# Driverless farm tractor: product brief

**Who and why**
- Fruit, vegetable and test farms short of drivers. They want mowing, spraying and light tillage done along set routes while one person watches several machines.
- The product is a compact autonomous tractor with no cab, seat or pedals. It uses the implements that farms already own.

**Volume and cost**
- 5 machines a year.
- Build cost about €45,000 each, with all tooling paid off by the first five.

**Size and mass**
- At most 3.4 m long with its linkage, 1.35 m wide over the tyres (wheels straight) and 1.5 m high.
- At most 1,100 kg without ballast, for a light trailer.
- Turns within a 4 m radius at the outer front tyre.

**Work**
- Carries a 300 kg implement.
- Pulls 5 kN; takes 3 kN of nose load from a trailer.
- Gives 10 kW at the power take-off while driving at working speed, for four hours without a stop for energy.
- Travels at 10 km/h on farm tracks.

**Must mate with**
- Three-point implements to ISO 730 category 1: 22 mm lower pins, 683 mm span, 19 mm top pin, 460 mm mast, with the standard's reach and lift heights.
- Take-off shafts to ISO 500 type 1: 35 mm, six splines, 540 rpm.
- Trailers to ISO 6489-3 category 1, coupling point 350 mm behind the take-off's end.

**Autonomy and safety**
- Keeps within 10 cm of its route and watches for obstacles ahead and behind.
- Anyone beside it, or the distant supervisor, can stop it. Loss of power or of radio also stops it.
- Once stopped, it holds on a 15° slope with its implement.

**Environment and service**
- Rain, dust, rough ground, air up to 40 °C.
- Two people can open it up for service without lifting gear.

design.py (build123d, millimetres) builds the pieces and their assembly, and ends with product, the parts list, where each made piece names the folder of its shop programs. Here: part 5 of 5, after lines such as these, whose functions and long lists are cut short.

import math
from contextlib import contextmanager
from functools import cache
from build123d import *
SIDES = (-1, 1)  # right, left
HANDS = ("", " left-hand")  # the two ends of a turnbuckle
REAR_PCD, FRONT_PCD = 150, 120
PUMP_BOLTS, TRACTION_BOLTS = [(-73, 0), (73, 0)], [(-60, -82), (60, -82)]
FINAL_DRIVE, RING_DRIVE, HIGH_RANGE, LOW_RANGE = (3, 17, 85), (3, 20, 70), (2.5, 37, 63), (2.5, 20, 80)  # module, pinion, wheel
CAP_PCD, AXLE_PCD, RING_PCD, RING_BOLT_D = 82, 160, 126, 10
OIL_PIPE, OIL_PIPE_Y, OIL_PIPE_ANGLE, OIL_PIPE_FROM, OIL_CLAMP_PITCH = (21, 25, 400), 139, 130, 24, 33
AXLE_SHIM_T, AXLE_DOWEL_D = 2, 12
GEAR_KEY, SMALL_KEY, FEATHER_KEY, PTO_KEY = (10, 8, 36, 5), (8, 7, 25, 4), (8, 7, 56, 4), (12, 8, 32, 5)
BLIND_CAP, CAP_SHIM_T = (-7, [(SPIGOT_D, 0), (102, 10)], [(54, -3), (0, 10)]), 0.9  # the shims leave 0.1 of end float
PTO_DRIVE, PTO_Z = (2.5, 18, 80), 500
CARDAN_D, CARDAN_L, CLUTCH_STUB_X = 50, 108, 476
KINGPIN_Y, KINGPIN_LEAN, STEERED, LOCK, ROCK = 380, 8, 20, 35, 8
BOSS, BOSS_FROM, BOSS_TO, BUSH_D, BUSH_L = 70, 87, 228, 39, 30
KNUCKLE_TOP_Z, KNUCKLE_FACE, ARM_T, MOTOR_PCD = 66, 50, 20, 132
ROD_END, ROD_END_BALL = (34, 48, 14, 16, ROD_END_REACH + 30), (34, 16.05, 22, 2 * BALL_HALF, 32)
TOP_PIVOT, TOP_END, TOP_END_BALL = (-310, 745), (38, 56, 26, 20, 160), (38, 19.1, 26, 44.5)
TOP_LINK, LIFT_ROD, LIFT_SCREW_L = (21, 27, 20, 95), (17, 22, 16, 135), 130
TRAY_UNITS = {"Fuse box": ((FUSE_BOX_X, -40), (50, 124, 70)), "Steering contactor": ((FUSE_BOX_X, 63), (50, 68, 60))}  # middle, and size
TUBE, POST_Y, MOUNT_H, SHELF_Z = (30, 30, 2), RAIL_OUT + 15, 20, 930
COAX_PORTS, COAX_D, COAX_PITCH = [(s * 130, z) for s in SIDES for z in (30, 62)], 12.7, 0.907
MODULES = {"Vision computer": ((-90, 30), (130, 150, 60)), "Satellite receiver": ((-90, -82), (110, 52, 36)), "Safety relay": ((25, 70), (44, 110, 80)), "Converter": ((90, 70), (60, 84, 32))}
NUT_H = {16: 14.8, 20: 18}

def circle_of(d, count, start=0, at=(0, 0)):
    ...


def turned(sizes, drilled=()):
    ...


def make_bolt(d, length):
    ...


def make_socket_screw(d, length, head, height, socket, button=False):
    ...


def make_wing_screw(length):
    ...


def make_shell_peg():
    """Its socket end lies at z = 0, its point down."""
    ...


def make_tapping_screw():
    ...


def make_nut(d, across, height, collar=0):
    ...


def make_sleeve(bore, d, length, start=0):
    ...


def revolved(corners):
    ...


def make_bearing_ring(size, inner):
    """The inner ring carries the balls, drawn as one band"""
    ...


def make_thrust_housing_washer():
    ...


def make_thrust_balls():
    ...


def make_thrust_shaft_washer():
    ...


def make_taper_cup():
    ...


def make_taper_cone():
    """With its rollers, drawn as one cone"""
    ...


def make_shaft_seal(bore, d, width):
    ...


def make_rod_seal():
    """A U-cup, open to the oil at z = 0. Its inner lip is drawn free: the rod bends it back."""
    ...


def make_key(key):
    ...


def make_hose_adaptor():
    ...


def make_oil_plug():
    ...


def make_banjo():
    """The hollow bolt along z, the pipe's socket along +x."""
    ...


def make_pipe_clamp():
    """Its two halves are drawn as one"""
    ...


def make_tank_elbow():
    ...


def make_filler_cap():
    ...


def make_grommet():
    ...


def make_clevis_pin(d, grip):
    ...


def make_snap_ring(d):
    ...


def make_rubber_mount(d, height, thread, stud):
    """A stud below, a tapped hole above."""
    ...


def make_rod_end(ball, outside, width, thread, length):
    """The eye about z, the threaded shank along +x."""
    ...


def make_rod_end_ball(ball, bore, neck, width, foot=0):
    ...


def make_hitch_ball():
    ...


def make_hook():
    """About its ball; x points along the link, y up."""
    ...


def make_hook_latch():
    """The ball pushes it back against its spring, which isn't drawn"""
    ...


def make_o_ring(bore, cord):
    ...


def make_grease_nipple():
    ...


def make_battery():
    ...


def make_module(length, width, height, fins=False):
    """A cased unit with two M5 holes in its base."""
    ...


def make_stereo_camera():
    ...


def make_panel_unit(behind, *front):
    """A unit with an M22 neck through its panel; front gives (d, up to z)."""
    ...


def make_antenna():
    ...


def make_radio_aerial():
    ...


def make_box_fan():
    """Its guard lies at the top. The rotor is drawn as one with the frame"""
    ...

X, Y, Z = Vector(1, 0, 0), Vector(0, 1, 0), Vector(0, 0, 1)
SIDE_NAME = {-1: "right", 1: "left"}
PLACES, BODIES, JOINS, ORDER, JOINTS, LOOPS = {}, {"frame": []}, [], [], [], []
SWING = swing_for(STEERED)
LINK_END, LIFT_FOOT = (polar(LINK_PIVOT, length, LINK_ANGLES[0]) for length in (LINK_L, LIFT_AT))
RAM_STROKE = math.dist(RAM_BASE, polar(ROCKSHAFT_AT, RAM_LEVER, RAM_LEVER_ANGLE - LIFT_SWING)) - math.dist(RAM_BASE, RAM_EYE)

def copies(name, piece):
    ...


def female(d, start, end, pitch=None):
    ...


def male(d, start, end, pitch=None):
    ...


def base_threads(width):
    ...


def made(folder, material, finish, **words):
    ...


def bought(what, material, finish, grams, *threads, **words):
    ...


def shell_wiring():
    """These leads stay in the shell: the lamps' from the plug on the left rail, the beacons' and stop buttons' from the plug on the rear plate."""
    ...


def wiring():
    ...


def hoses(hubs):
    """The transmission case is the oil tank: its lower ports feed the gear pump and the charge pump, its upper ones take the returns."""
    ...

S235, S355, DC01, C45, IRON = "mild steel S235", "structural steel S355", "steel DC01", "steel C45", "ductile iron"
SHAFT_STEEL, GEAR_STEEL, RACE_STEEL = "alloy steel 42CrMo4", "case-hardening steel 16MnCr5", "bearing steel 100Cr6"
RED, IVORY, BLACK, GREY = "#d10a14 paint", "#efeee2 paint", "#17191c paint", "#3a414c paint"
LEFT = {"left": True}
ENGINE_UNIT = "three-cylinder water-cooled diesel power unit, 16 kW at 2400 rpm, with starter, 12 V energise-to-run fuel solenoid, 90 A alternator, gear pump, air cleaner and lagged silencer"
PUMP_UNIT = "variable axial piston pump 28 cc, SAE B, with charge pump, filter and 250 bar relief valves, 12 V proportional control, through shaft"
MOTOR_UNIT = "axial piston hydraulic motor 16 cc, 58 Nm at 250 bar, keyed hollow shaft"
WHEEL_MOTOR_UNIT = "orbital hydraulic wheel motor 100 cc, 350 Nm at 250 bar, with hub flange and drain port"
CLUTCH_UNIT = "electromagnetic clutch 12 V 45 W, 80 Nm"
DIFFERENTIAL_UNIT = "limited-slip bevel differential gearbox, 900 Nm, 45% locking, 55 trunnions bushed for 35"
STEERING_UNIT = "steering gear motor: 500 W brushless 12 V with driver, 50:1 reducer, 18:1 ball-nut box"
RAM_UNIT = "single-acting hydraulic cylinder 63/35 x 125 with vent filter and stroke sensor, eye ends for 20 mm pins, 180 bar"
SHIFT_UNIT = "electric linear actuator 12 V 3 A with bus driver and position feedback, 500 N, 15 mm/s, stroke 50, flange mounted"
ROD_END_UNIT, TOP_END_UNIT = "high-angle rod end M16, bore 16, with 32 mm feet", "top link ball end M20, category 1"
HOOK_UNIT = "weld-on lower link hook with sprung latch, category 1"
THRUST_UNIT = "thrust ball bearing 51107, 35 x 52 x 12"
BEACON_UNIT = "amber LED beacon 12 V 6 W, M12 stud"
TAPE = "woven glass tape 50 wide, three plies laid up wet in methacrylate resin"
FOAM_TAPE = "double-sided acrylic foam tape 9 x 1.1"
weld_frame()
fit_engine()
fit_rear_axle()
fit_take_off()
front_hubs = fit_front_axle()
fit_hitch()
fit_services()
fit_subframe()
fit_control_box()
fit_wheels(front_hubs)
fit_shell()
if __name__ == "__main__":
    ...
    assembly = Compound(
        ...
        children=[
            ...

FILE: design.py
            *copies("Rod end ball", make_rod_end_ball(*ROD_END_BALL)),  # Rod end ball
            *copies("Rod end left-hand", make_rod_end(*ROD_END)),  # Rod end left-hand
            *copies("Rod end ball left-hand", make_rod_end_ball(*ROD_END_BALL)),  # Rod end ball left-hand
            *copies("Top link end", make_rod_end(*TOP_END)),  # Top link end
            *copies("Top link ball", make_rod_end_ball(*TOP_END_BALL)),  # Top link ball
            *copies("Top link end left-hand", make_rod_end(*TOP_END)),  # Top link end left-hand
            *copies("Top link ball left-hand", make_rod_end_ball(*TOP_END_BALL)),  # Top link ball left-hand
            *copies("Lift screw", make_sleeve(0, 16, LIFT_SCREW_L)),  # Lift screw
            *copies("Lift screw left-hand", make_sleeve(0, 16, LIFT_SCREW_L)),  # Lift screw left-hand
            *copies("Hook", make_hook()),  # Hook
            *copies("Hook latch", make_hook_latch()),  # Hook latch
            *copies("Hitch ball", make_hitch_ball()),  # Hitch ball
            *copies("Battery", make_battery()),  # Battery
            *copies("Fuse box", make_module(*TRAY_UNITS["Fuse box"][1])),  # Fuse box
            *copies("Steering contactor", make_module(*TRAY_UNITS["Steering contactor"][1])),  # Steering contactor
            *copies("Isolator", make_panel_unit(30, (36, 6), (20, 24))),  # Isolator
            *copies("Stop button", make_panel_unit(30, (30, 12), (18, 20), (40, 32))),  # Stop button
            *copies("Rear camera", make_panel_unit(30, (40, 38), (24, 46))),  # Rear camera
            *copies("Socket", make_panel_unit(12, (30, 4), (26, 22), (18, 40))),  # Socket
            *copies("Shell socket", make_panel_unit(20, (30, 4), (26, 22), (18, 40))),  # Shell socket
            *copies("Panel nut", make_nut(22, 27, 5)),  # Panel nut
            *copies("Coax socket", turned((-14, [(COAX_D, 0), (17, 3), (11, 12), (15, 30)]))),  # Coax socket
            *copies("Coax nut", make_nut(COAX_D, 16, 3)),  # Coax nut
            *copies("Stereo camera", make_stereo_camera()),  # Stereo camera
            *copies("Antenna", make_antenna()),  # Antenna
            *copies("Radio aerial", make_radio_aerial()),  # Radio aerial
            *copies("Antenna bolt", make_bolt(15.88, 44.5)),  # Antenna bolt
            *copies("Vision computer", make_module(*MODULES["Vision computer"][1])),  # Vision computer
            *copies("Satellite receiver", make_module(*MODULES["Satellite receiver"][1])),  # Satellite receiver
            *copies("Safety relay", make_module(*MODULES["Safety relay"][1])),  # Safety relay
            *copies("Converter", make_module(*MODULES["Converter"][1], fins=True)),  # Converter
            *copies("Box fan", make_box_fan()),  # Box fan
            *copies("Angle sensor", make_sleeve(0, 12, 38)),  # Angle sensor
            *copies("Speed sensor", make_sleeve(0, 12, 38)),  # Speed sensor
            *copies("Sensor magnet", make_sleeve(0, 10, 3)),  # Sensor magnet
            *copies("Tank elbow", make_tank_elbow()),  # Tank elbow
            *copies("Filler cap", make_filler_cap()),  # Filler cap
            *copies("Fuel sender", turned((-258, [(10, -10), (24, 0), (40, 12)]))),  # Fuel sender
            *copies("Engine mount", make_rubber_mount(50, 30, 10, 14)),  # Engine mount
            *copies("Rubber mount", make_rubber_mount(30, MOUNT_H, 8, 16)),  # Rubber mount
            *copies("Shell mount", make_rubber_mount(30, MOUNT_H, 8, 11)),  # Shell mount
            *copies("Sensor nut", make_nut(12, 17, 4)),  # Sensor nut
            *copies("Grommet", make_grommet()),  # Grommet
            *copies("Taper cup", make_taper_cup()),  # Taper cup
            *copies("Taper cone", make_taper_cone()),  # Taper cone
            *copies("Bearing 6206 outer", make_bearing_ring("6206", False)),  # Bearing 6206 outer
            *copies("Bearing 6206 inner", make_bearing_ring("6206", True)),  # Bearing 6206 inner
            *copies("Bearing 6305 outer", make_bearing_ring("6305", False)),  # Bearing 6305 outer
            *copies("Bearing 6305 inner", make_bearing_ring("6305", True)),  # Bearing 6305 inner
            *copies("Bearing 6007 outer", make_bearing_ring("6007", False)),  # Bearing 6007 outer
            *copies("Bearing 6007 inner", make_bearing_ring("6007", True)),  # Bearing 6007 inner
            *copies("Bearing 6011 outer", make_bearing_ring("6011", False)),  # Bearing 6011 outer
            *copies("Bearing 6011 inner", make_bearing_ring("6011", True)),  # Bearing 6011 inner
            *copies("Thrust housing washer", make_thrust_housing_washer()),  # Thrust housing washer
            *copies("Thrust balls", make_thrust_balls()),  # Thrust balls
            *copies("Thrust shaft washer", make_thrust_shaft_washer()),  # Thrust shaft washer
            *copies("Bush 35", make_sleeve(35.06, BUSH_D + 0.04, 30)),  # Bush 35
            *copies("Bush 55", make_sleeve(55, 60.04, 50)),  # Bush 55
            *copies("Axle seal", make_shaft_seal(60, 90, 10)),  # Axle seal
            *copies("Seal 30", make_shaft_seal(30, 47, 7)),  # Seal 30
            *copies("Seal 35", make_shaft_seal(35, 47, 7)),  # Seal 35
            *copies("Rod seal", make_rod_seal()),  # Rod seal
            *copies("O-ring 35", make_o_ring(35, 2.5)),  # O-ring 35
            *copies("O-ring 56", make_o_ring(56, 3)),  # O-ring 56
            *copies("Grease nipple", make_grease_nipple()),  # Grease nipple
            *copies("Shim pack", make_sleeve(25, 35, 1)),  # Shim pack
            *copies("Cap shims", make_sleeve(50, 61.8, CAP_SHIM_T)),  # Cap shims
            *copies("Lock washer", make_sleeve(13, 19.5, 2)),  # Lock washer
            *copies("Thick washer", make_sleeve(13, 30, 6)),  # Thick washer
            *copies("Key 10x8x36", make_key(GEAR_KEY)),  # Key 10x8x36
            *copies("Key 8x7x25", make_key(SMALL_KEY)),  # Key 8x7x25
            *copies("Key 8x7x56", make_key(FEATHER_KEY)),  # Key 8x7x56
            *copies("Key 12x8x32", make_key(PTO_KEY)),  # Key 12x8x32
            *copies("Clevis pin 20x68", make_clevis_pin(20, 56)),  # Clevis pin 20x68
            *copies("Clevis pin 20x44", make_clevis_pin(20, 32)),  # Clevis pin 20x44
            *copies("Clevis pin 19x77", make_clevis_pin(19, 65)),  # Clevis pin 19x77
            *copies("Snap ring 20", make_snap_ring(20)),  # Snap ring 20
            *copies("Snap ring 19", make_snap_ring(19)),  # Snap ring 19
            *copies("Spring pin 8x40", make_sleeve(5, 8, 40)),  # Spring pin 8x40
            *copies("Spring pin 8x50", make_sleeve(5, 8, CARDAN_D)),  # Spring pin 8x50
            *copies("Hose adaptor", make_hose_adaptor()),  # Hose adaptor
            *copies("Oil plug", make_oil_plug()),  # Oil plug
            *copies("Breather", turned((-10, [(22, 0), (32, 24)], [(12, 20), (0, 24)]))),  # Breather
            *copies("Sight glass", turned((-10, [(22, 0), (28, 8)], [(16, 5), (0, 8)]))),  # Sight glass
            *copies("Banjo", make_banjo()),  # Banjo
            *copies("Pipe clamp", make_pipe_clamp()),  # Pipe clamp
            *copies("Oil cap", turned((-14, [(OIL_PIPE[0] + 0.6, 0), (36, 14)]))),  # Oil cap
            *copies("Dowel", turned((0, [(8, 20)]))),  # Dowel
            *copies("Axle dowel", turned((0, [(AXLE_DOWEL_D + 0.02, 30)], [(0, 18), (5, 30)]))),  # Axle dowel
            *copies("Lock nut M8", make_nut(8, 13, 6.8, 2.4)),  # Lock nut M8
            *copies("Lock nut M16", make_nut(16, 24, 14.8, 4.8)),  # Lock nut M16
            *copies("Nut M12", make_nut(12, 18, 10.8)),  # Nut M12
            *copies("Weld nut M16", make_nut(16, 24, NUT_H[16])),  # Weld nut M16
            *copies("Weld nut M16 left-hand", make_nut(16, 24, NUT_H[16])),  # Weld nut M16 left-hand
            *copies("Weld nut M20", make_nut(20, 30, NUT_H[20])),  # Weld nut M20
            *copies("Weld nut M20 left-hand", make_nut(20, 30, NUT_H[20])),  # Weld nut M20 left-hand
            *copies("Thin nut M16", make_nut(16, 24, 8)),  # Thin nut M16
            *copies("Thin nut M16 left-hand", make_nut(16, 24, 8)),  # Thin nut M16 left-hand
            *copies("Thin nut M20", make_nut(20, 30, 10)),  # Thin nut M20
            *copies("Thin nut M20 left-hand", make_nut(20, 30, 10)),  # Thin nut M20 left-hand
            *copies("Insert M5", make_sleeve(5, 6, 5, -5)),  # Insert M5
            *copies("Insert M8", make_sleeve(8, 9, 12, -12)),  # Insert M8
            *copies("Standoff", make_sleeve(3, 4.2, 8)),  # Standoff
            *copies("Clinch nut", revolved([(2.5, -0.9), (3.2, -0.9), (3.2, 0), (4.35, 0), (4.35, 2), (2.5, 2)])),  # Clinch nut
            *copies("Screw M3x6", make_socket_screw(3, 6, 5.5, 3, 2.5)),  # Screw M3x6
            *copies("Screw M4x70", make_socket_screw(4, 70, 7, 4, 3)),  # Screw M4x70
            *copies("Screw M5x10", make_socket_screw(5, 10, 8.5, 5, 4)),  # Screw M5x10
            *copies("Hatch spacer", make_sleeve(5.3, 15, 4.5)),  # Hatch spacer
            *copies("Screw M5x16", make_socket_screw(5, 16, 8.5, 5, 4)),  # Screw M5x16
            *copies("Hatch screw", make_socket_screw(5, 14, 9.5, 2.75, 3, button=True)),  # Hatch screw
            *copies("Wing screw M8x20", make_wing_screw(20)),  # Wing screw M8x20
            *copies("Wing screw M8x40", make_wing_screw(40)),  # Wing screw M8x40
            *copies("Shell peg", make_shell_peg()),  # Shell peg
            *copies("Tapping screw", make_tapping_screw()),  # Tapping screw
            *copies("Bolt M6x16", make_bolt(6, 16)),  # Bolt M6x16
            *copies("Bolt M6x45", make_bolt(6, 45)),  # Bolt M6x45
            *copies("Bolt M8x12", make_bolt(8, 12)),  # Bolt M8x12
            *copies("Bolt M8x20", make_bolt(8, 20)),  # Bolt M8x20
            *copies("Bolt M8x25", make_bolt(8, 25)),  # Bolt M8x25
            *copies("Bolt M8x40", make_bolt(8, 40)),  # Bolt M8x40
            *copies("Bolt M8x60", make_bolt(8, 60)),  # Bolt M8x60
            *copies("Bolt M8x80", make_bolt(8, 80)),  # Bolt M8x80
            *copies("Bolt M8x220", make_bolt(8, 220)),  # Bolt M8x220
            *copies("Bolt M10x20", make_bolt(10, 20)),  # Bolt M10x20
            *copies("Bolt M10x25", make_bolt(10, 25)),  # Bolt M10x25
            *copies("Ring gear bolt M10x25", make_bolt(RING_BOLT_D, 25)),  # Ring gear bolt M10x25
            *copies("Bolt M10x30", make_bolt(10, 30)),  # Bolt M10x30
            *copies("Bolt M10x40", make_bolt(10, 40)),  # Bolt M10x40
            *copies("Bolt M12x25", make_bolt(12, 25)),  # Bolt M12x25
            *copies("Bolt M12x40", make_bolt(12, 40)),  # Bolt M12x40
            *copies("Bolt M12x50", make_bolt(12, 50)),  # Bolt M12x50
            *copies("Bolt M12x110", make_bolt(12, 110)),  # Bolt M12x110
            *copies("Bolt M14x20", make_bolt(14, 20)),  # Bolt M14x20
            *copies("Bolt M16x80", make_bolt(16, 80)),  # Bolt M16x80
        ]
    )

    product = {
        "name": "Driverless compact tractor",
        "yearly": 5,
        "pieces": {
            "Shell right": made("shell_right", "ASA", RED),
            "Shell left": made("shell_left", "ASA", RED),
            "Tail cap": made("tail_cap", "ASA", RED),
            "Hatch": made("hatch", "aluminium 5052-H32", RED),
            "Tail saddle": made("tail_saddle", "PA12", "dark grey plastic"),
            "Rear saddle": made("rear_saddle", "PA12", "dark grey plastic"),
            "Middle saddle": made("middle_saddle", "PA12", "dark grey plastic"),
            "Front saddle": made("front_saddle", "PA12", "dark grey plastic"),
            "Sill block right": made("sill_block_right", "PA12", "dark grey plastic"),
            "Sill block left": made("sill_block_left", "PA12", "dark grey plastic"),
            "Nose block right": made("nose_block_right", "PA12", "dark grey plastic"),
            "Nose block left": made("nose_block_left", "PA12", "dark grey plastic"),
            "Upper vent mesh": made("upper_vent_mesh", DC01, "#55585a paint", flexible=True),
            "Lower vent mesh": made("lower_vent_mesh", DC01, "#55585a paint", flexible=True),
            "Rear inner rim": made("rear_inner_rim", DC01, IVORY),
            "Rear outer rim": made("rear_outer_rim", DC01, IVORY),
            "Front inner rim": made("front_inner_rim", DC01, IVORY),
            "Front outer rim": made("front_outer_rim", DC01, IVORY),
            "Rear disc": made("rear_disc", S355, IVORY),
            "Front disc": made("front_disc", S355, IVORY),
            "Rail": made("rail", S355, BLACK),
            "Rear plate": made("rear_plate", S355, BLACK),
            "Pump plate": made("pump_plate", S355, BLACK),
            "Rear pivot plate": made("rear_pivot_plate", S355, BLACK),
            "Front pivot plate": made("front_pivot_plate", S355, BLACK),
            "Front plate": made("front_plate", S355, BLACK),
            "Ram beam": made("ram_beam", S355, BLACK),
            "Drawbar beam": made("ram_beam", S355, BLACK),
            "Ram lug": made("ram_lug", S355, BLACK),
            "Top link lug": made("top_link_lug", S355, BLACK),
            "Drawbar": made("drawbar", S355, BLACK),
            "Front tray": made("front_tray", S235, BLACK),
            "Tank tray": made("tank_tray", DC01, BLACK),
            "Engine ledge": made("engine_ledge", S355, BLACK),
            "Sill stay": made("sill_stay", S355, BLACK),
            "Nose stay": made("nose_stay", S355, BLACK),
            "Case half": made("case_half", IRON, GREY),
            "Axle housing": made("axle_housing", IRON, GREY),
            "Axle shim": made("axle_shim", DC01, "zinc steel"),
            "Half shaft": made("half_shaft", SHAFT_STEEL, "steel"),
            "Bull gear": made("bull_gear", GEAR_STEEL, "steel"),
            "Rear hub": made("rear_hub", C45, GREY),
            "End washer": made("end_washer", S355, GREY),
            "Final pinion": made("final_pinion", GEAR_STEEL, "steel"),
            "Bearing bridge": made("bearing_bridge", S355, "steel"),
            "Bridge pillar": made("bridge_pillar", C45, "steel"),
            "Countershaft": made("countershaft", GEAR_STEEL, "steel"),
            "High gear": made("high_gear", GEAR_STEEL, "steel"),
            "Low gear": made("low_gear", GEAR_STEEL, "steel"),
            "Gear spacer": made("gear_spacer", C45, "steel"),
            "Ring gear": made("ring_gear", GEAR_STEEL, "steel"),
            "Input shaft": made("input_shaft", SHAFT_STEEL, "steel"),
            "Cluster": made("cluster", GEAR_STEEL, "steel"),
            "Shift rod": made("shift_rod", S355, "steel"),
            "Shift fork": made("shift_fork", S355, "steel"),
            "Rod cover": made("rod_cover", S235, "zinc steel"),
            "Actuator spacer": made("actuator_spacer", S235, "zinc steel"),
            "Oil pipe": made("oil_pipe", S235, BLACK),
            "Seal cap": made("seal_cap", C45, "zinc steel"),
            "Blind cap": made("blind_cap", C45, "zinc steel"),
            "Brake disc": made("brake_disc", C45, "zinc steel"),
            "Take-off case half": made("take_off_case_half", IRON, GREY),
            "Take-off shaft": made("take_off_shaft", SHAFT_STEEL, "steel"),
            "Take-off gear": made("take_off_gear", GEAR_STEEL, "steel"),
            "Take-off pinion": made("take_off_pinion", GEAR_STEEL, "steel"),
            "Drive shaft": made("drive_shaft", C45, "zinc steel"),
            "Take-off guard": made("take_off_guard", DC01, BLACK),
            "Axle beam": made("axle_beam", S355, BLACK),
            "Pivot tube": made("pivot_tube", S355, BLACK),
            "Kingpin boss": made("kingpin_boss", S355, BLACK),
            "Lock stop": made("lock_stop", S355, BLACK),
            "Pivot pin": made("pivot_pin", SHAFT_STEEL, "zinc steel"),
            "Knuckle top": made("knuckle_top", S355, BLACK),
            "Kingpin": made("kingpin", SHAFT_STEEL, BLACK),
            "Knuckle plate": made("knuckle_plate", S355, BLACK),
            "Knuckle cheek": made("knuckle_cheek", S355, BLACK),
            "Steering arm": made("steering_arm", S355, BLACK),
            "Drop arm": made("drop_arm", S355, BLACK),
            "Kingpin collar": made("kingpin_collar", S355, BLACK),
            "Sensor bracket": made("sensor_bracket", DC01, BLACK),
            "Drag link": made("drag_link", S355, BLACK),
            "Tie rod": made("tie_rod", S355, BLACK),
            "Rockshaft": made("rockshaft", S355, BLACK),
            "Ram lever": made("ram_lever", S355, BLACK),
            "Rockshaft bearing": made("rockshaft_bearing", S355, GREY),
            "Lift arm": made("lift_arm", S355, BLACK),
            "Link rod": made("link_rod", SHAFT_STEEL, "zinc steel"),
            "Link spacer": made("link_spacer", S355, BLACK),
            "Lower link": made("lower_link", S355, BLACK),
            "Stabiliser": made("stabiliser", S235, BLACK),
            "Lift rod": made("lift_rod", S355, BLACK),
            "Fork plate": made("fork_plate", S355, BLACK),
            "Top link": made("top_link", S355, BLACK),
            "Triangle bar": made("triangle_bar", S355, BLACK),
            "Triangle leg": made("triangle_leg", S355, BLACK),
            "Hitch pin": made("hitch_pin", S355, BLACK),
            "Mast plate": made("mast_plate", S355, BLACK),
            "Mast block": made("mast_block", S355, BLACK),
            "Fuel tank": made("fuel_tank", "HDPE", "#d8d4c4 plastic"),
            "Filler neck": made("filler_neck", S235, BLACK),
            "Filler lug": made("filler_lug", S235, BLACK),
            "Tank strap": made("tank_strap", DC01, BLACK),
            "Battery stop": made("battery_stop", S235, BLACK),
            "Battery clamp": made("battery_clamp", S235, "zinc steel"),
            "Camera bracket": made("camera_bracket", S235, BLACK),
            "Top tube": made("top_tube", S235, BLACK),
            "Rear post": made("rear_post", S235, BLACK),
            "Middle post": made("middle_post", S235, BLACK),
            "Front post": made("front_post", S235, BLACK),
            "Shelf tube": made("shelf_tube", S235, BLACK),
            "Cross tube": made("cross_tube", S235, BLACK),
            "Bolt sleeve": made("bolt_sleeve", S235, BLACK),
            "Antenna sleeve": made("antenna_sleeve", S235, BLACK),
            "Shelf": made("shelf", S235, BLACK),
            "Bulkhead": made("bulkhead", "PP", "black plastic"),
            "Control box": made("control_box", "aluminium 5052-H32", "aluminium"),
            "Box lid": made("box_lid", "aluminium 5052-H32", "aluminium"),
            "Heat sink": made("heat_sink", "aluminium 6063-T6", "aluminium"),
            "Chassis board": made("chassis_board", "FR4", "green plastic"),
            "Box gasket": bought("EPDM foam sealing strip 12 x 3", "foam", "black rubber", 8),
            "Hatch seal": bought("EPDM foam sealing strip 12 x 5", "foam", "black rubber", 20),
            "Upper vent tape": bought(FOAM_TAPE + ", upper vent", "foam", "black rubber", 7),
            "Lower vent tape": bought(FOAM_TAPE + ", lower vent", "foam", "black rubber", 4),
            "Tail tape": bought(TAPE + ", tail seam", "fabric", "#d8d4c4 plastic", 180, flexible=True),
            "Deck tape": bought(TAPE + ", deck seam", "fabric", "#d8d4c4 plastic", 205, flexible=True),
            "Chin tape": bought(TAPE + ", chin seam", "fabric", "#d8d4c4 plastic", 12, flexible=True),
            "Headlamp right": made("headlamp_right", "PA12", "#dfe3e8 paint"),
            "Headlamp left": made("headlamp_left", "PA12", "#dfe3e8 paint"),
            "Headlamp lens right": made("headlamp_lens_right", "resin", "clear"),
            "Headlamp lens left": made("headlamp_lens_left", "resin", "clear"),
            "Lamp module": bought("LED flood light module 12 V 6 W, 40 degree beam, IP67, M22 neck", "aluminium", "chrome", 50, male(22, (0, 0, 0), (0, 0, -25), 1.5)),
            "Beacon base": bought(BEACON_UNIT, "PA6", "dark grey plastic", 90, male(12, (0, 0, 0), (0, 0, -18))),
            "Beacon lens": bought(BEACON_UNIT, "PC", "#ff8a00 plastic", 50),
            "Rear tyre": bought("pneumatic tractor tyre 9.5-18 R-1, 6 ply, 650 kg", "rubber NR", "black rubber", 24000),
            "Front tyre": bought("pneumatic tractor tyre 6.50-13 R-1, 4 ply, 320 kg", "rubber NR", "black rubber", 10000),
            "Tyre valve": bought("snap-in tyre valve, angled, for an 11.5 hole", "rubber EPDM", "black rubber", 12),
            "Engine": bought(ENGINE_UNIT, "cast iron", "#59616b paint", 92000),
            "Crankshaft": bought(ENGINE_UNIT, "steel", "steel", 26000, *[female(10, (5, *p), (25, *p)) for p in circle_of(110, 4, 45)]),
            "Fan": bought(ENGINE_UNIT, "PA6", "white plastic", 1500),
            "Fan belt": bought(ENGINE_UNIT, "rubber", "black rubber", 90),
            "Rocker cover": bought(ENGINE_UNIT, "aluminium", "aluminium", 1400),
            "Starter": bought(ENGINE_UNIT, "steel", "black paint", 3400),
            "Fuel solenoid": bought(ENGINE_UNIT, "steel", "zinc steel", 350),
            "Alternator": bought(ENGINE_UNIT, "aluminium", "aluminium", 4200),
            "Gear pump": bought(ENGINE_UNIT, "aluminium", "aluminium", 2400),
            "Silencer": bought(ENGINE_UNIT, "steel", "steel", 8000),
            "Heat jacket": bought(ENGINE_UNIT, "glass wool felt", "aluminium", 700),
            "Air cleaner": bought(ENGINE_UNIT, "PA6", "black plastic", 2200),
            "Radiator": bought("radiator 410 x 370 with shroud and oil cooler, filled", "aluminium", "dark grey paint", 12000),
            "Engine shaft": bought("input shaft with flexible flywheel coupling, 150 Nm", "steel", "black paint", 3600),
            "Pump": bought(PUMP_UNIT, "cast iron", "#2f4f7f paint", 14000, *[female(12, (0, *p), (-16, *p)) for p in PUMP_BOLTS], *[female(8, (-190, *p), (-172, *p)) for p in circle_of(148, 2)]),
            "Pump rotor": bought(PUMP_UNIT, "steel", "steel", 3200),
            "Clutch field": bought(CLUTCH_UNIT, "steel", "zinc steel", 1400),
            "Clutch rotor": bought(CLUTCH_UNIT, "steel", "steel", 3400),
            "Cardan joint": bought("needle-bearing universal joint DIN 808 25 x 50, one end with a 22 hexagon, 120 Nm at 2400 rpm", "steel", "blackened steel", 1050),
            "Drive motor": bought(MOTOR_UNIT, "cast iron", "#2f4f7f paint", 5600),
            "Drive motor rotor": bought(MOTOR_UNIT, "steel", "steel", 1800),
            "Differential": bought(DIFFERENTIAL_UNIT, "steel", "blackened steel", 2900),
            "Side gear": bought(DIFFERENTIAL_UNIT, "steel", "steel", 700),
            "Shift actuator": bought(SHIFT_UNIT, "aluminium", "black paint", 750),
            "Shift actuator rod": bought(SHIFT_UNIT, "stainless steel", "chrome", 130, male(8, (0, 0, 6), (0, 0, -6))),
            "Calliper": bought("fail-safe brake calliper, two springs of 2.2 kN in all behind a 3:1 lever, 12 V release", "cast iron", "#b8901c paint", 4500),
            "Wheel motor": bought(WHEEL_MOTOR_UNIT, "cast iron", BLACK, 7000, *[female(12, (*p, 62), (*p, 74)) for p in circle_of(MOTOR_PCD, 4, 45)]),
            "Wheel motor hub": bought(WHEEL_MOTOR_UNIT, "steel", GREY, 4800, *[female(14, (*p, 135), (*p, 119)) for p in circle_of(FRONT_PCD, 6)]),
            "Steering box": bought(STEERING_UNIT, "cast iron", GREY, 13000),
            "Sector shaft": bought(STEERING_UNIT, "steel", "steel", 1800, female(12, (0, 0, 269.5), (0, 0, 243))),
            "Ram barrel": bought(RAM_UNIT, "steel", BLACK, 5400),
            "Ram rod": bought(RAM_UNIT, "steel", "chrome", 3400),
            "Hitch valve": bought("hitch valve block 12 V for one single-acting cylinder: lift, hold, lower and float; relief valve set to 100 bar, filter, G3/8", "steel", "#2f4f7f paint", 4200),
            "Traction valve": bought("anti-spin valve block: two proportional flow limiters of 20 L/min for both directions, 250 bar, 12 V with bus driver", "steel", "#2f4f7f paint", 4600),
            "Rod end": bought(ROD_END_UNIT, "steel", "blackened steel", 190, male(16, (30, 0, 0), (ROD_END[-1], 0, 0))),
            "Rod end ball": bought(ROD_END_UNIT, "steel", "blackened steel", 145),
            "Rod end left-hand": bought(ROD_END_UNIT + HANDS[1], "steel", "blackened steel", 190, male(16, (30, 0, 0), (ROD_END[-1], 0, 0)) | LEFT),
            "Rod end ball left-hand": bought(ROD_END_UNIT + HANDS[1], "steel", "blackened steel", 145),
            "Top link end": bought(TOP_END_UNIT, "steel", "zinc steel", 620, male(20, (34, 0, 0), (TOP_END[-1], 0, 0))),
            "Top link ball": bought(TOP_END_UNIT, "steel", "steel", 160),
            "Top link end left-hand": bought(TOP_END_UNIT + HANDS[1], "steel", "zinc steel", 620, male(20, (34, 0, 0), (TOP_END[-1], 0, 0)) | LEFT),
            "Top link ball left-hand": bought(TOP_END_UNIT + HANDS[1], "steel", "steel", 160),
            "Lift screw": bought("weld-on threaded end DIN 525 M16 x 130", S235, BLACK, 190, male(16, (0, 0, 45), (0, 0, LIFT_SCREW_L))),
            "Lift screw left-hand": bought("weld-on threaded end DIN 525 M16 x 130, left-hand", S235, BLACK, 190, male(16, (0, 0, 45), (0, 0, LIFT_SCREW_L)) | LEFT),
            "Hook": bought(HOOK_UNIT, S355, BLACK, 1550),
            "Hook latch": bought(HOOK_UNIT, "steel", "zinc steel", 45),
            "Hitch ball": bought("lower link ball, category 1, 22 x 44 x 35", "steel", "zinc steel", 225),
            "Battery": bought("lead-acid starter battery 12 V 70 Ah, L3", "PP", "dark grey plastic", 18500),
            "Fuse box": bought("sealed fuse and relay box 12 V, 150 A", "PA6", "black plastic", 500, *base_threads(124)),
            "Steering contactor": bought("sealed contactor 12 V 100 A, normally open, with mirror contact", "PA6", "black plastic", 350, *base_threads(68)),
            "Isolator": bought("battery isolator switch 12 V 250 A", "PA6", "black plastic", 150, male(22, (0, 0, 0), (0, 0, -30), 1.5)),
            "Stop button": bought("emergency stop button 22 mm, two break contacts, IP67", "PA6", "red plastic", 60, male(22, (0, 0, 0), (0, 0, -30), 1.5)),
            "Rear camera": bought("bullet camera 12 V, IP67", "aluminium", "black paint", 140, male(22, (0, 0, 0), (0, 0, -30), 1.5)),
            "Socket": bought("circular socket M22 with its plug, 12 poles 13 A, IP67, each of the six keyed differently", "PA6", "black plastic", 45, male(22, (0, 0, 0), (0, 0, -12), 1.5)),
            "Shell socket": bought("circular socket M22 with a long neck and its plug, 12 poles 13 A, IP67", "PA6", "black plastic", 50, male(22, (0, 0, 0), (0, 0, -20), 1.5)),
            "Panel nut": bought("panel nut M22 x 1.5", "brass", "nickel", 9, female(22, (0, 0, 0), (0, 0, 5), 1.5)),
            "Coax socket": bought("TNC bulkhead connector 50 ohm with its plug, IP67", "brass", "nickel", 36, male(COAX_D, (0, 0, 0), (0, 0, -14), COAX_PITCH)),
            "Coax nut": bought("panel nut 1/2-28", "brass", "nickel", 2.3, female(COAX_D, (0, 0, 0), (0, 0, 3), COAX_PITCH)),
            "Stereo camera": bought("stereo camera 12 V, 120 base, IP67", "aluminium", "black paint", 260, *base_threads(68)),
            "Antenna": bought("dual-band satellite antenna, 5/8-11", "ASA", "white plastic", 350, female(15.88, (0, 0, 0), (0, 0, 18), 2.309)),
            "Radio aerial": bought("stub aerial 868 MHz that needs no ground plane, 50 ohm, 5/8-11", "ASA", "black plastic", 80, female(15.88, (0, 0, 0), (0, 0, 18), 2.309)),
            "Antenna bolt": bought("hexagon bolt 5/8-11 x 1 3/4", "steel", "zinc steel", 100, male(15.88, (0, 0, 0), (0, 0, -44.5), 2.309)),
            "Vision computer": bought("vision computer 12 V 40 W, cooled through its base", "aluminium", "black paint", 1500, *base_threads(150)),
            "Satellite receiver": bought("RTK receiver with inertial unit and radio modem, 12 V 5 W", "aluminium", "#2f4f7f paint", 280, *base_threads(52)),
            "Safety relay": bought("two-channel safety relay 12 V 16 A with radio stop", "PA6", "yellow plastic", 300, *base_threads(110)),
            "Converter": bought("isolated converter 9-18 V to 12 V, 100 W", "aluminium", "aluminium", 260, *base_threads(84)),
            "Box fan": bought("axial fan 120 x 120 x 38, 12 V 8 W, 185 m3/h, IP68, with finger guard", "PBT-GF30", "black plastic", 300),
            "Angle sensor": bought("contactless magnetic angle sensor M12 x 1, 5 V, 0.5 to 4.5 V out", "brass", "nickel", 25, male(12, (0, 0, 0), (0, 0, 38), 1)),
            "Speed sensor": bought("Hall speed sensor M12 x 1, 5 V, push-pull", "brass", "nickel", 25, male(12, (0, 0, 0), (0, 0, 38), 1)),
            "Sensor magnet": bought("disc magnet 10 x 3, N35, magnetised across its diameter", "NdFeB", "nickel", 1.8),
            "Tank elbow": bought("push-in fuel filler elbow 45", "rubber NBR", "black rubber", 65),
            "Filler cap": bought("vented push-in fuel cap for a 41 bore", "rubber NBR", "black rubber", 55),
            "Fuel sender": bought("fuel pick-up with return and 0.5 to 4.5 V level sender, in a 24 grommet", "rubber NBR", "black rubber", 110),
            "Engine mount": bought("rubber buffer mount 50 x 30 M10, stud and tapped hole", "rubber NR", "black rubber", 140, male(10, (0, 0, 0), (0, 0, -14)), female(10, (0, 0, 30), (0, 0, 15))),
            "Rubber mount": bought("rubber buffer mount 30 x 20 M8, stud 16 mm and tapped hole", "rubber NR", "black rubber", 40, male(8, (0, 0, 0), (0, 0, -16)), female(8, (0, 0, 20), (0, 0, 8))),
            "Shell mount": bought("rubber buffer mount 30 x 20 M8, stud 11 mm and tapped hole", "rubber NR", "black rubber", 38, male(8, (0, 0, 0), (0, 0, -11)), female(8, (0, 0, 20), (0, 0, 8))),
            "Sensor nut": bought("sensor lock nut M12 x 1", "brass", "nickel", 5, female(12, (0, 0, 0), (0, 0, 4), 1)),
            "Grommet": bought("rubber grommet for a 44 mm hole, bore 38, 4 mm panel", "rubber", "black rubber", 10),
            "Taper cup": bought("taper roller bearing 30210, 50 x 90 x 21.75", RACE_STEEL, "ground steel", 178),
            "Taper cone": bought("taper roller bearing 30210, 50 x 90 x 21.75", RACE_STEEL, "ground steel", 362),
            "Bearing 6206 outer": bought("ball bearing 6206 C3, 30 x 62 x 16", RACE_STEEL, "ground steel", 95),
            "Bearing 6206 inner": bought("ball bearing 6206 C3, 30 x 62 x 16", RACE_STEEL, "ground steel", 105),
            "Bearing 6305 outer": bought("ball bearing 6305 C3, 25 x 62 x 17", RACE_STEEL, "ground steel", 110),
            "Bearing 6305 inner": bought("ball bearing 6305 C3, 25 x 62 x 17", RACE_STEEL, "ground steel", 120),
            "Bearing 6007 outer": bought("ball bearing 6007 C3, 35 x 62 x 14", RACE_STEEL, "ground steel", 72),
            "Bearing 6007 inner": bought("ball bearing 6007 C3, 35 x 62 x 14", RACE_STEEL, "ground steel", 83),
            "Bearing 6011 outer": bought("ball bearing 6011 C3, 55 x 90 x 18", RACE_STEEL, "ground steel", 180),
            "Bearing 6011 inner": bought("ball bearing 6011 C3, 55 x 90 x 18", RACE_STEEL, "ground steel", 205),
            "Thrust housing washer": bought(THRUST_UNIT, RACE_STEEL, "ground steel", 31.1),
            "Thrust balls": bought(THRUST_UNIT, RACE_STEEL, "bright steel", 21),
            "Thrust shaft washer": bought(THRUST_UNIT, RACE_STEEL, "ground steel", 31.9),
            "Bush 35": bought("wrapped composite bush 35 x 39 x 30", "bronze", "bronze", 52),
            "Bush 55": bought("wrapped composite bush 55 x 60 x 50", "bronze", "bronze", 170),
            "Axle seal": bought("shaft seal 60 x 90 x 10", "rubber NBR", "black rubber", 45),
            "Seal 30": bought("shaft seal 30 x 47 x 7", "rubber NBR", "black rubber", 12),
            "Seal 35": bought("shaft seal 35 x 47 x 7", "rubber NBR", "black rubber", 10),
            "Rod seal": bought("hydraulic rod seal 14 x 22 x 5, U-cup", "rubber NBR", "black rubber", 1.5),
            "O-ring 35": {"bought": "ORING 35x2.5"},
            "O-ring 56": {"bought": "ORING 56x3"},
            "Grease nipple": bought("grease nipple M6, DIN 71412 A, straight", "steel", "zinc steel", 3.1, male(6, (0, 0, 0), (0, 0, -5.5))),
            "Shim pack": bought("shim rings DIN 988 25 x 35, 1 mm in all", "steel", "steel", 3.7),
            "Cap shims": bought("shim rings DIN 988 50 x 62, 0.9 mm in all", "steel", "steel", 7.3),
            "Lock washer": bought("wedge-locking washer pair M12, 13 x 19.5 x 2", "steel", "zinc steel", 2.6),
            "Thick washer": bought("thick washer DIN 7349 M12, 13 x 30 x 6", "steel", "zinc steel", 27),
            "Key 10x8x36": bought("parallel key DIN 6885 A 10 x 8 x 36", C45, "steel", 21),
            "Key 8x7x25": bought("parallel key DIN 6885 A 8 x 7 x 25", C45, "steel", 10),
            "Key 8x7x56": bought("parallel key DIN 6885 A 8 x 7 x 56", C45, "steel", 24),
            "Key 12x8x32": bought("parallel key DIN 6885 A 12 x 8 x 32", C45, "steel", 22),
            "Clevis pin 20x68": bought("headed pin with ring groove 20 x 68", "steel", "zinc steel", 190),
            "Clevis pin 20x44": bought("headed pin with ring groove 20 x 44", "steel", "zinc steel", 130),
            "Clevis pin 19x77": bought("headed pin with ring groove 19 x 77, category 1", "steel", "zinc steel", 190),
            "Snap ring 20": bought("flat wire snap ring for a 20 shaft", "spring steel", "blackened steel", 1.2),
            "Snap ring 19": bought("flat wire snap ring for a 19 shaft", "spring steel", "blackened steel", 1.2),
            "Spring pin 8x40": bought("spring pin ISO8752 8 x 40", "spring steel", "blackened steel", 9),
            "Spring pin 8x50": bought("spring pin ISO8752 8 x 50", "spring steel", "blackened steel", 11),
            "Hose adaptor": bought("hose adaptor M22 x 1.5 with bonded seal, bore 14", "steel", "zinc steel", 85, male(22, (0, 0, 0), (0, 0, -14))),
            "Oil plug": bought("taper screw plug DIN 906 M22 x 1.5", "steel", "zinc steel", 26, male(22, (0, 0, 0), (0, 0, -10))),
            "Breather": bought("breather plug with filter and splash guard M22 x 1.5", "PA6", "yellow plastic", 22, male(22, (0, 0, 0), (0, 0, -10))),
            "Sight glass": bought("oil sight glass M22 x 1.5", "PA6", "clear", 9, male(22, (0, 0, 0), (0, 0, -10))),
            "Banjo": bought("banjo fitting M22 x 1.5 with cutting ring for a 25 pipe", "steel", "zinc steel", 290, male(22, (0, 0, 0), (0, 0, -10))),
            "Pipe clamp": bought("pipe clamp DIN 3015 for 25, with cover plate", "PP", "black plastic", 45),
            "Oil cap": bought("push-in oil filler cap with breather filter, for a 21 bore", "rubber NBR", "black rubber", 20),
            "Dowel": {"bought": "ISO2338 8x20"},
            "Axle dowel": bought("dowel pin with extractor thread ISO8735 12 x 30", "steel", "ground steel", 25),
            "Lock nut M8": {"bought": "ISO7040 M8"},
            "Lock nut M16": {"bought": "ISO7040 M16"},
            "Nut M12": {"bought": "ISO4032 M12"},
            "Weld nut M16": bought("bare hexagon nut DIN 934 M16", S235, BLACK, 34, female(16, (0, 0, 0), (0, 0, NUT_H[16]))),
            "Weld nut M16 left-hand": bought("bare hexagon nut DIN 934 M16, left-hand", S235, BLACK, 34, female(16, (0, 0, 0), (0, 0, NUT_H[16])) | LEFT),
            "Weld nut M20": bought("bare hexagon nut DIN 934 M20", S235, BLACK, 65, female(20, (0, 0, 0), (0, 0, NUT_H[20]))),
            "Weld nut M20 left-hand": bought("bare hexagon nut DIN 934 M20, left-hand", S235, BLACK, 65, female(20, (0, 0, 0), (0, 0, NUT_H[20])) | LEFT),
            "Thin nut M16": {"bought": "ISO4035 M16"},
            "Thin nut M16 left-hand": bought("thin nut DIN 439 M16, left-hand", "steel", "blackened steel", 18, female(16, (0, 0, 0), (0, 0, 8)) | LEFT),
            "Thin nut M20": {"bought": "ISO4035 M20"},
            "Thin nut M20 left-hand": bought("thin nut DIN 439 M20, left-hand", "steel", "zinc steel", 35, female(20, (0, 0, 0), (0, 0, 10)) | LEFT),
            "Insert M5": {"bought": "INSERT M5x5"},
            "Insert M8": {"bought": "INSERT M8x12"},
            "Standoff": {"bought": "STANDOFF M3x8"},
            "Clinch nut": {"bought": "CLINCH M5"},
            "Screw M3x6": {"bought": "ISO4762 M3x6"},
            "Screw M4x70": {"bought": "ISO4762 M4x70"},
            "Screw M5x10": {"bought": "ISO4762 M5x10"},
            "Hatch spacer": bought("hard rubber washer 5.3 x 15 x 4.5, 90 Shore A", "rubber EPDM", "black rubber", 0.9),
            "Screw M5x16": {"bought": "ISO4762 M5x16"},
            "Hatch screw": {"bought": "ISO7380 M5x14"},
            "Wing screw M8x20": bought("wing screw M8 x 20, DIN 316", "steel", "zinc steel", 27, male(8, (0, 0, 0), (0, 0, -20))),
            "Wing screw M8x40": bought("wing screw M8 x 40, DIN 316", "steel", "zinc steel", 34, male(8, (0, 0, 0), (0, 0, -40))),
            "Shell peg": bought("cone point set screw DIN 914 M8 x 30", "steel", "zinc steel", 9, male(8, (0, 0, 0), (0, 0, -27))),
            "Tapping screw": {"bought": "TAPPING 4.2x13"},
            "Bolt M6x16": {"bought": "ISO4017 M6x16"},
            "Bolt M6x45": {"bought": "ISO4017 M6x45"},
            "Bolt M8x12": {"bought": "ISO4017 M8x12"},
            "Bolt M8x20": {"bought": "ISO4017 M8x20"},
            "Bolt M8x25": {"bought": "ISO4017 M8x25"},
            "Bolt M8x40": {"bought": "ISO4017 M8x40"},
            "Bolt M8x60": {"bought": "ISO4017 M8x60"},
            "Bolt M8x80": {"bought": "ISO4017 M8x80"},
            "Bolt M8x220": bought("battery hold-down bolt M8, 220 long", "steel", "zinc steel", 92, male(8, (0, 0, -160), (0, 0, -220))),
            "Bolt M10x20": {"bought": "ISO4017 M10x20"},
            "Bolt M10x25": {"bought": "ISO4017 M10x25"},
            "Ring gear bolt M10x25": bought("hexagon bolt DIN 933 M10 x 25, class 10.9", "steel", "blackened steel", 26, male(RING_BOLT_D, (0, 0, 0), (0, 0, -25))),
            "Bolt M10x30": {"bought": "ISO4017 M10x30"},
            "Bolt M10x40": {"bought": "ISO4017 M10x40"},
            "Bolt M12x25": {"bought": "ISO4017 M12x25"},
            "Bolt M12x40": {"bought": "ISO4017 M12x40"},
            "Bolt M12x50": {"bought": "ISO4017 M12x50"},
            "Bolt M12x110": bought("hexagon bolt ISO4014 M12 x 110, class 10.9", "steel", "blackened steel", 110, male(12, (0, 0, -80), (0, 0, -110))),
            "Bolt M14x20": {"bought": "ISO4017 M14x20"},
            "Bolt M16x80": bought("hexagon bolt ISO4014 M16 x 80, class 10.9", "steel", "blackened steel", 155, male(16, (0, 0, -42), (0, 0, -80))),
        },
        "bodies": BODIES,
        # Case joints and caps are set with flange sealant. Every thread without a lock nut or lock washer gets thread locker,
        # which also seals the holes that open into oil. Both cases hold oil up to their sight glasses. None of these is drawn
        "joins": JOINS,
        "joints": JOINTS,
        "loops": LOOPS,
        "stops": [
            *[{"joint": "front axle", "at": side * ROCK, "between": ["Axle beam-1", rail]} for side, rail in zip(SIDES, ("Rail-1", "Rail-2"))],
            {"joint": "hitch lift", "at": RAM_STROKE, "between": ["Ram rod-1", "Ram barrel-1"]},
        ],
        "couples": [
            *[{"follows": f"{SIDE_NAME[side]} pinion", "drive": "differential", "ratio": 1, "between": [f"Side gear-{k}", "Differential-1"], "unit": True} for k, side in enumerate(SIDES, 1)],
            *[
                {"follows": f"rear {SIDE_NAME[side]} wheel", "drive": f"{SIDE_NAME[side]} pinion", "ratio": -FINAL_DRIVE[1] / FINAL_DRIVE[2], "between": [f"Bull gear-{k}", f"Final pinion-{k}"]}
                for k, side in enumerate(SIDES, 1)
            ],
            {"follows": "countershaft", "drive": "differential", "ratio": -RING_DRIVE[2] / RING_DRIVE[1], "between": ["Countershaft-1", "Ring gear-1"]},
            {"follows": "cluster", "drive": "countershaft", "ratio": -HIGH_RANGE[2] / HIGH_RANGE[1], "between": ["Cluster-1", "High gear-1"]},
            {"follows": "input shaft", "drive": "cluster", "ratio": 1, "between": ["Key 8x7x56-1", "Cluster-1"]},
            {"follows": "crankshaft", "drive": "take-off", "ratio": -PTO_DRIVE[2] / PTO_DRIVE[1], "between": ["Take-off pinion-1", "Take-off gear-1"]},
            {"follows": "fan", "drive": "crankshaft", "between": ["Fan-1", "Crankshaft-1"], "belt": "Fan belt-1"},
        ],
        "rolls": {
            "along": X,
            "wheels": [[f"{end.lower()} {SIDE_NAME[side]} wheel", f"{end} tyre-{k}"] for end in ("Rear", "Front") for k, side in enumerate(SIDES, 1)],
            "driven_by": "rear right wheel",
        },

        # The pump gives 62 L/min at up to 250 bar. One turn of the rear wheels takes 0.48 L in the high range and 0.28 L in the front motors: 80 rpm, and 5.9 kN of pull.
        # The traction valve holds each front motor to a tenth over the flow that the rear wheels' speed asks, so a light front wheel can't take the pressure away.
        # Ranges are shifted at rest, while the pump rocks the motor.
        # The differential's figures are those of the high range. The cylinder's brake is its check valve, the shift's its self-locking screw
        "drives": [
            {"joint": "differential", "by": ["Drive motor-1", "Drive motor rotor-1"], "rated": 320, "peak": 320, "speed": 2400, "brake": True},
            {"joint": "front right wheel", "by": ["Wheel motor-1", "Wheel motor hub-1"], "rated": 350, "peak": 350, "speed": 660},
            {"joint": "front left wheel", "by": ["Wheel motor-2", "Wheel motor hub-2"], "rated": 350, "peak": 350, "speed": 660},
            {"joint": "steering", "by": ["Steering box-1", "Sector shaft-1"], "rated": 900, "peak": 1300, "speed": 20},
            {"joint": "hitch lift", "by": ["Ram barrel-1", "Ram rod-1"], "rated": 28000, "peak": 30000, "speed": 60, "brake": True},
            {"joint": "take-off", "by": ["Engine-1", "Crankshaft-1"], "rated": 230, "peak": 270, "speed": 3240},
            {"joint": "range", "by": ["Shift actuator-1", "Shift actuator rod-1"], "rated": 500, "peak": 500, "speed": 15, "brake": True},
        ],
        # With the full payload on the hooks the front axle keeps 19% of the weight. With its middle 610 behind them, it takes 140 kg of
        # weights on the rails' front ends to keep 21%; they go on with such an implement
        "tools": [{"on": "Triangle bar-1", "at": (LINK_END[0], 0, LINK_END[1]), "payload_kg": 300}],
        "carries": [{"on": ["Triangle bar-1"], "newtons": 4000}, {"on": ["Drawbar-1"], "newtons": 5900, "way": -X}, {"on": ["Drawbar-1"], "newtons": 3000}],
        # Rails: 12 V from the 70 Ah battery and the 90 A alternator, through the isolator, to the starter (150 A) and the fuse and relay box.
        #   From there 12 V, 50 A through the steering contactor to the steering motor's own driver, and 12 V, 25 A on three poles to the control box.
        #   In the box: 12 V, 8 A from the converter for computer, receiver and cameras; 12 V, 0.7 A for the fan; 12 V, 15 A through the safety relay
        #   for the chassis board (7 A), shift actuator (3 A), traction valve (2.4 A), fuel solenoid and contactor coil (2 A, socket 4);
        #   5 V, 0.1 A from the board's regulator for the sensors.
        # Board outputs: the pump's forward and reverse coils and the hitch valve's lift and lower coils (1.2 A each, socket 6); lower, held on, is float;
        #   the relays of clutch, brake release, starter and lamps (socket 1), whose loads are wired from the relay box.
        # Board inputs: two wheel speeds, steering angle, hitch stroke and fuel level (sockets 2 and 6).
        # Bus, socket 2: steering driver, shift actuator, traction valve and engine governor. Socket 5: front and rear cameras.
        # Coaxial leads: two satellite antennas and the modem's aerial to the receiver, the radio stop's aerial to the safety relay.
        # Earth: battery to engine block, frame and relay box; every load has its own return core.
        # Stop: the radio, its silence, or one of six buttons in series (socket 3) drops the safety relay, with no software between.
        #   The contactor opens, the fuel solenoid shuts, the pump centres, the clutch opens and the brakes close.
        "cables": wiring() + shell_wiring() + hoses(front_hubs),
        "order": ORDER,
        "show": [
            {"move": {"front axle": 0, "steering": -SWING, "hitch lift": RAM_STROKE}, "seconds": 2.5},
            {"move": {"front axle": 0, "steering": -SWING, "differential": -600}, "seconds": 1.5},
            {"move": {"front axle": 0, "steering": -SWING, "differential": -1300, "hitch lift": 10, "take-off": 1080}, "seconds": 2.5},
            {"move": {"front axle": 0, "steering": 15 - SWING}, "seconds": 1},
        ],
        # The mass is an estimate for a tractor of this size, with some 40 kg of oil, hoses and looms that the pieces don't count
        "spec": {"grams": 950000, "volts": 12},
    }
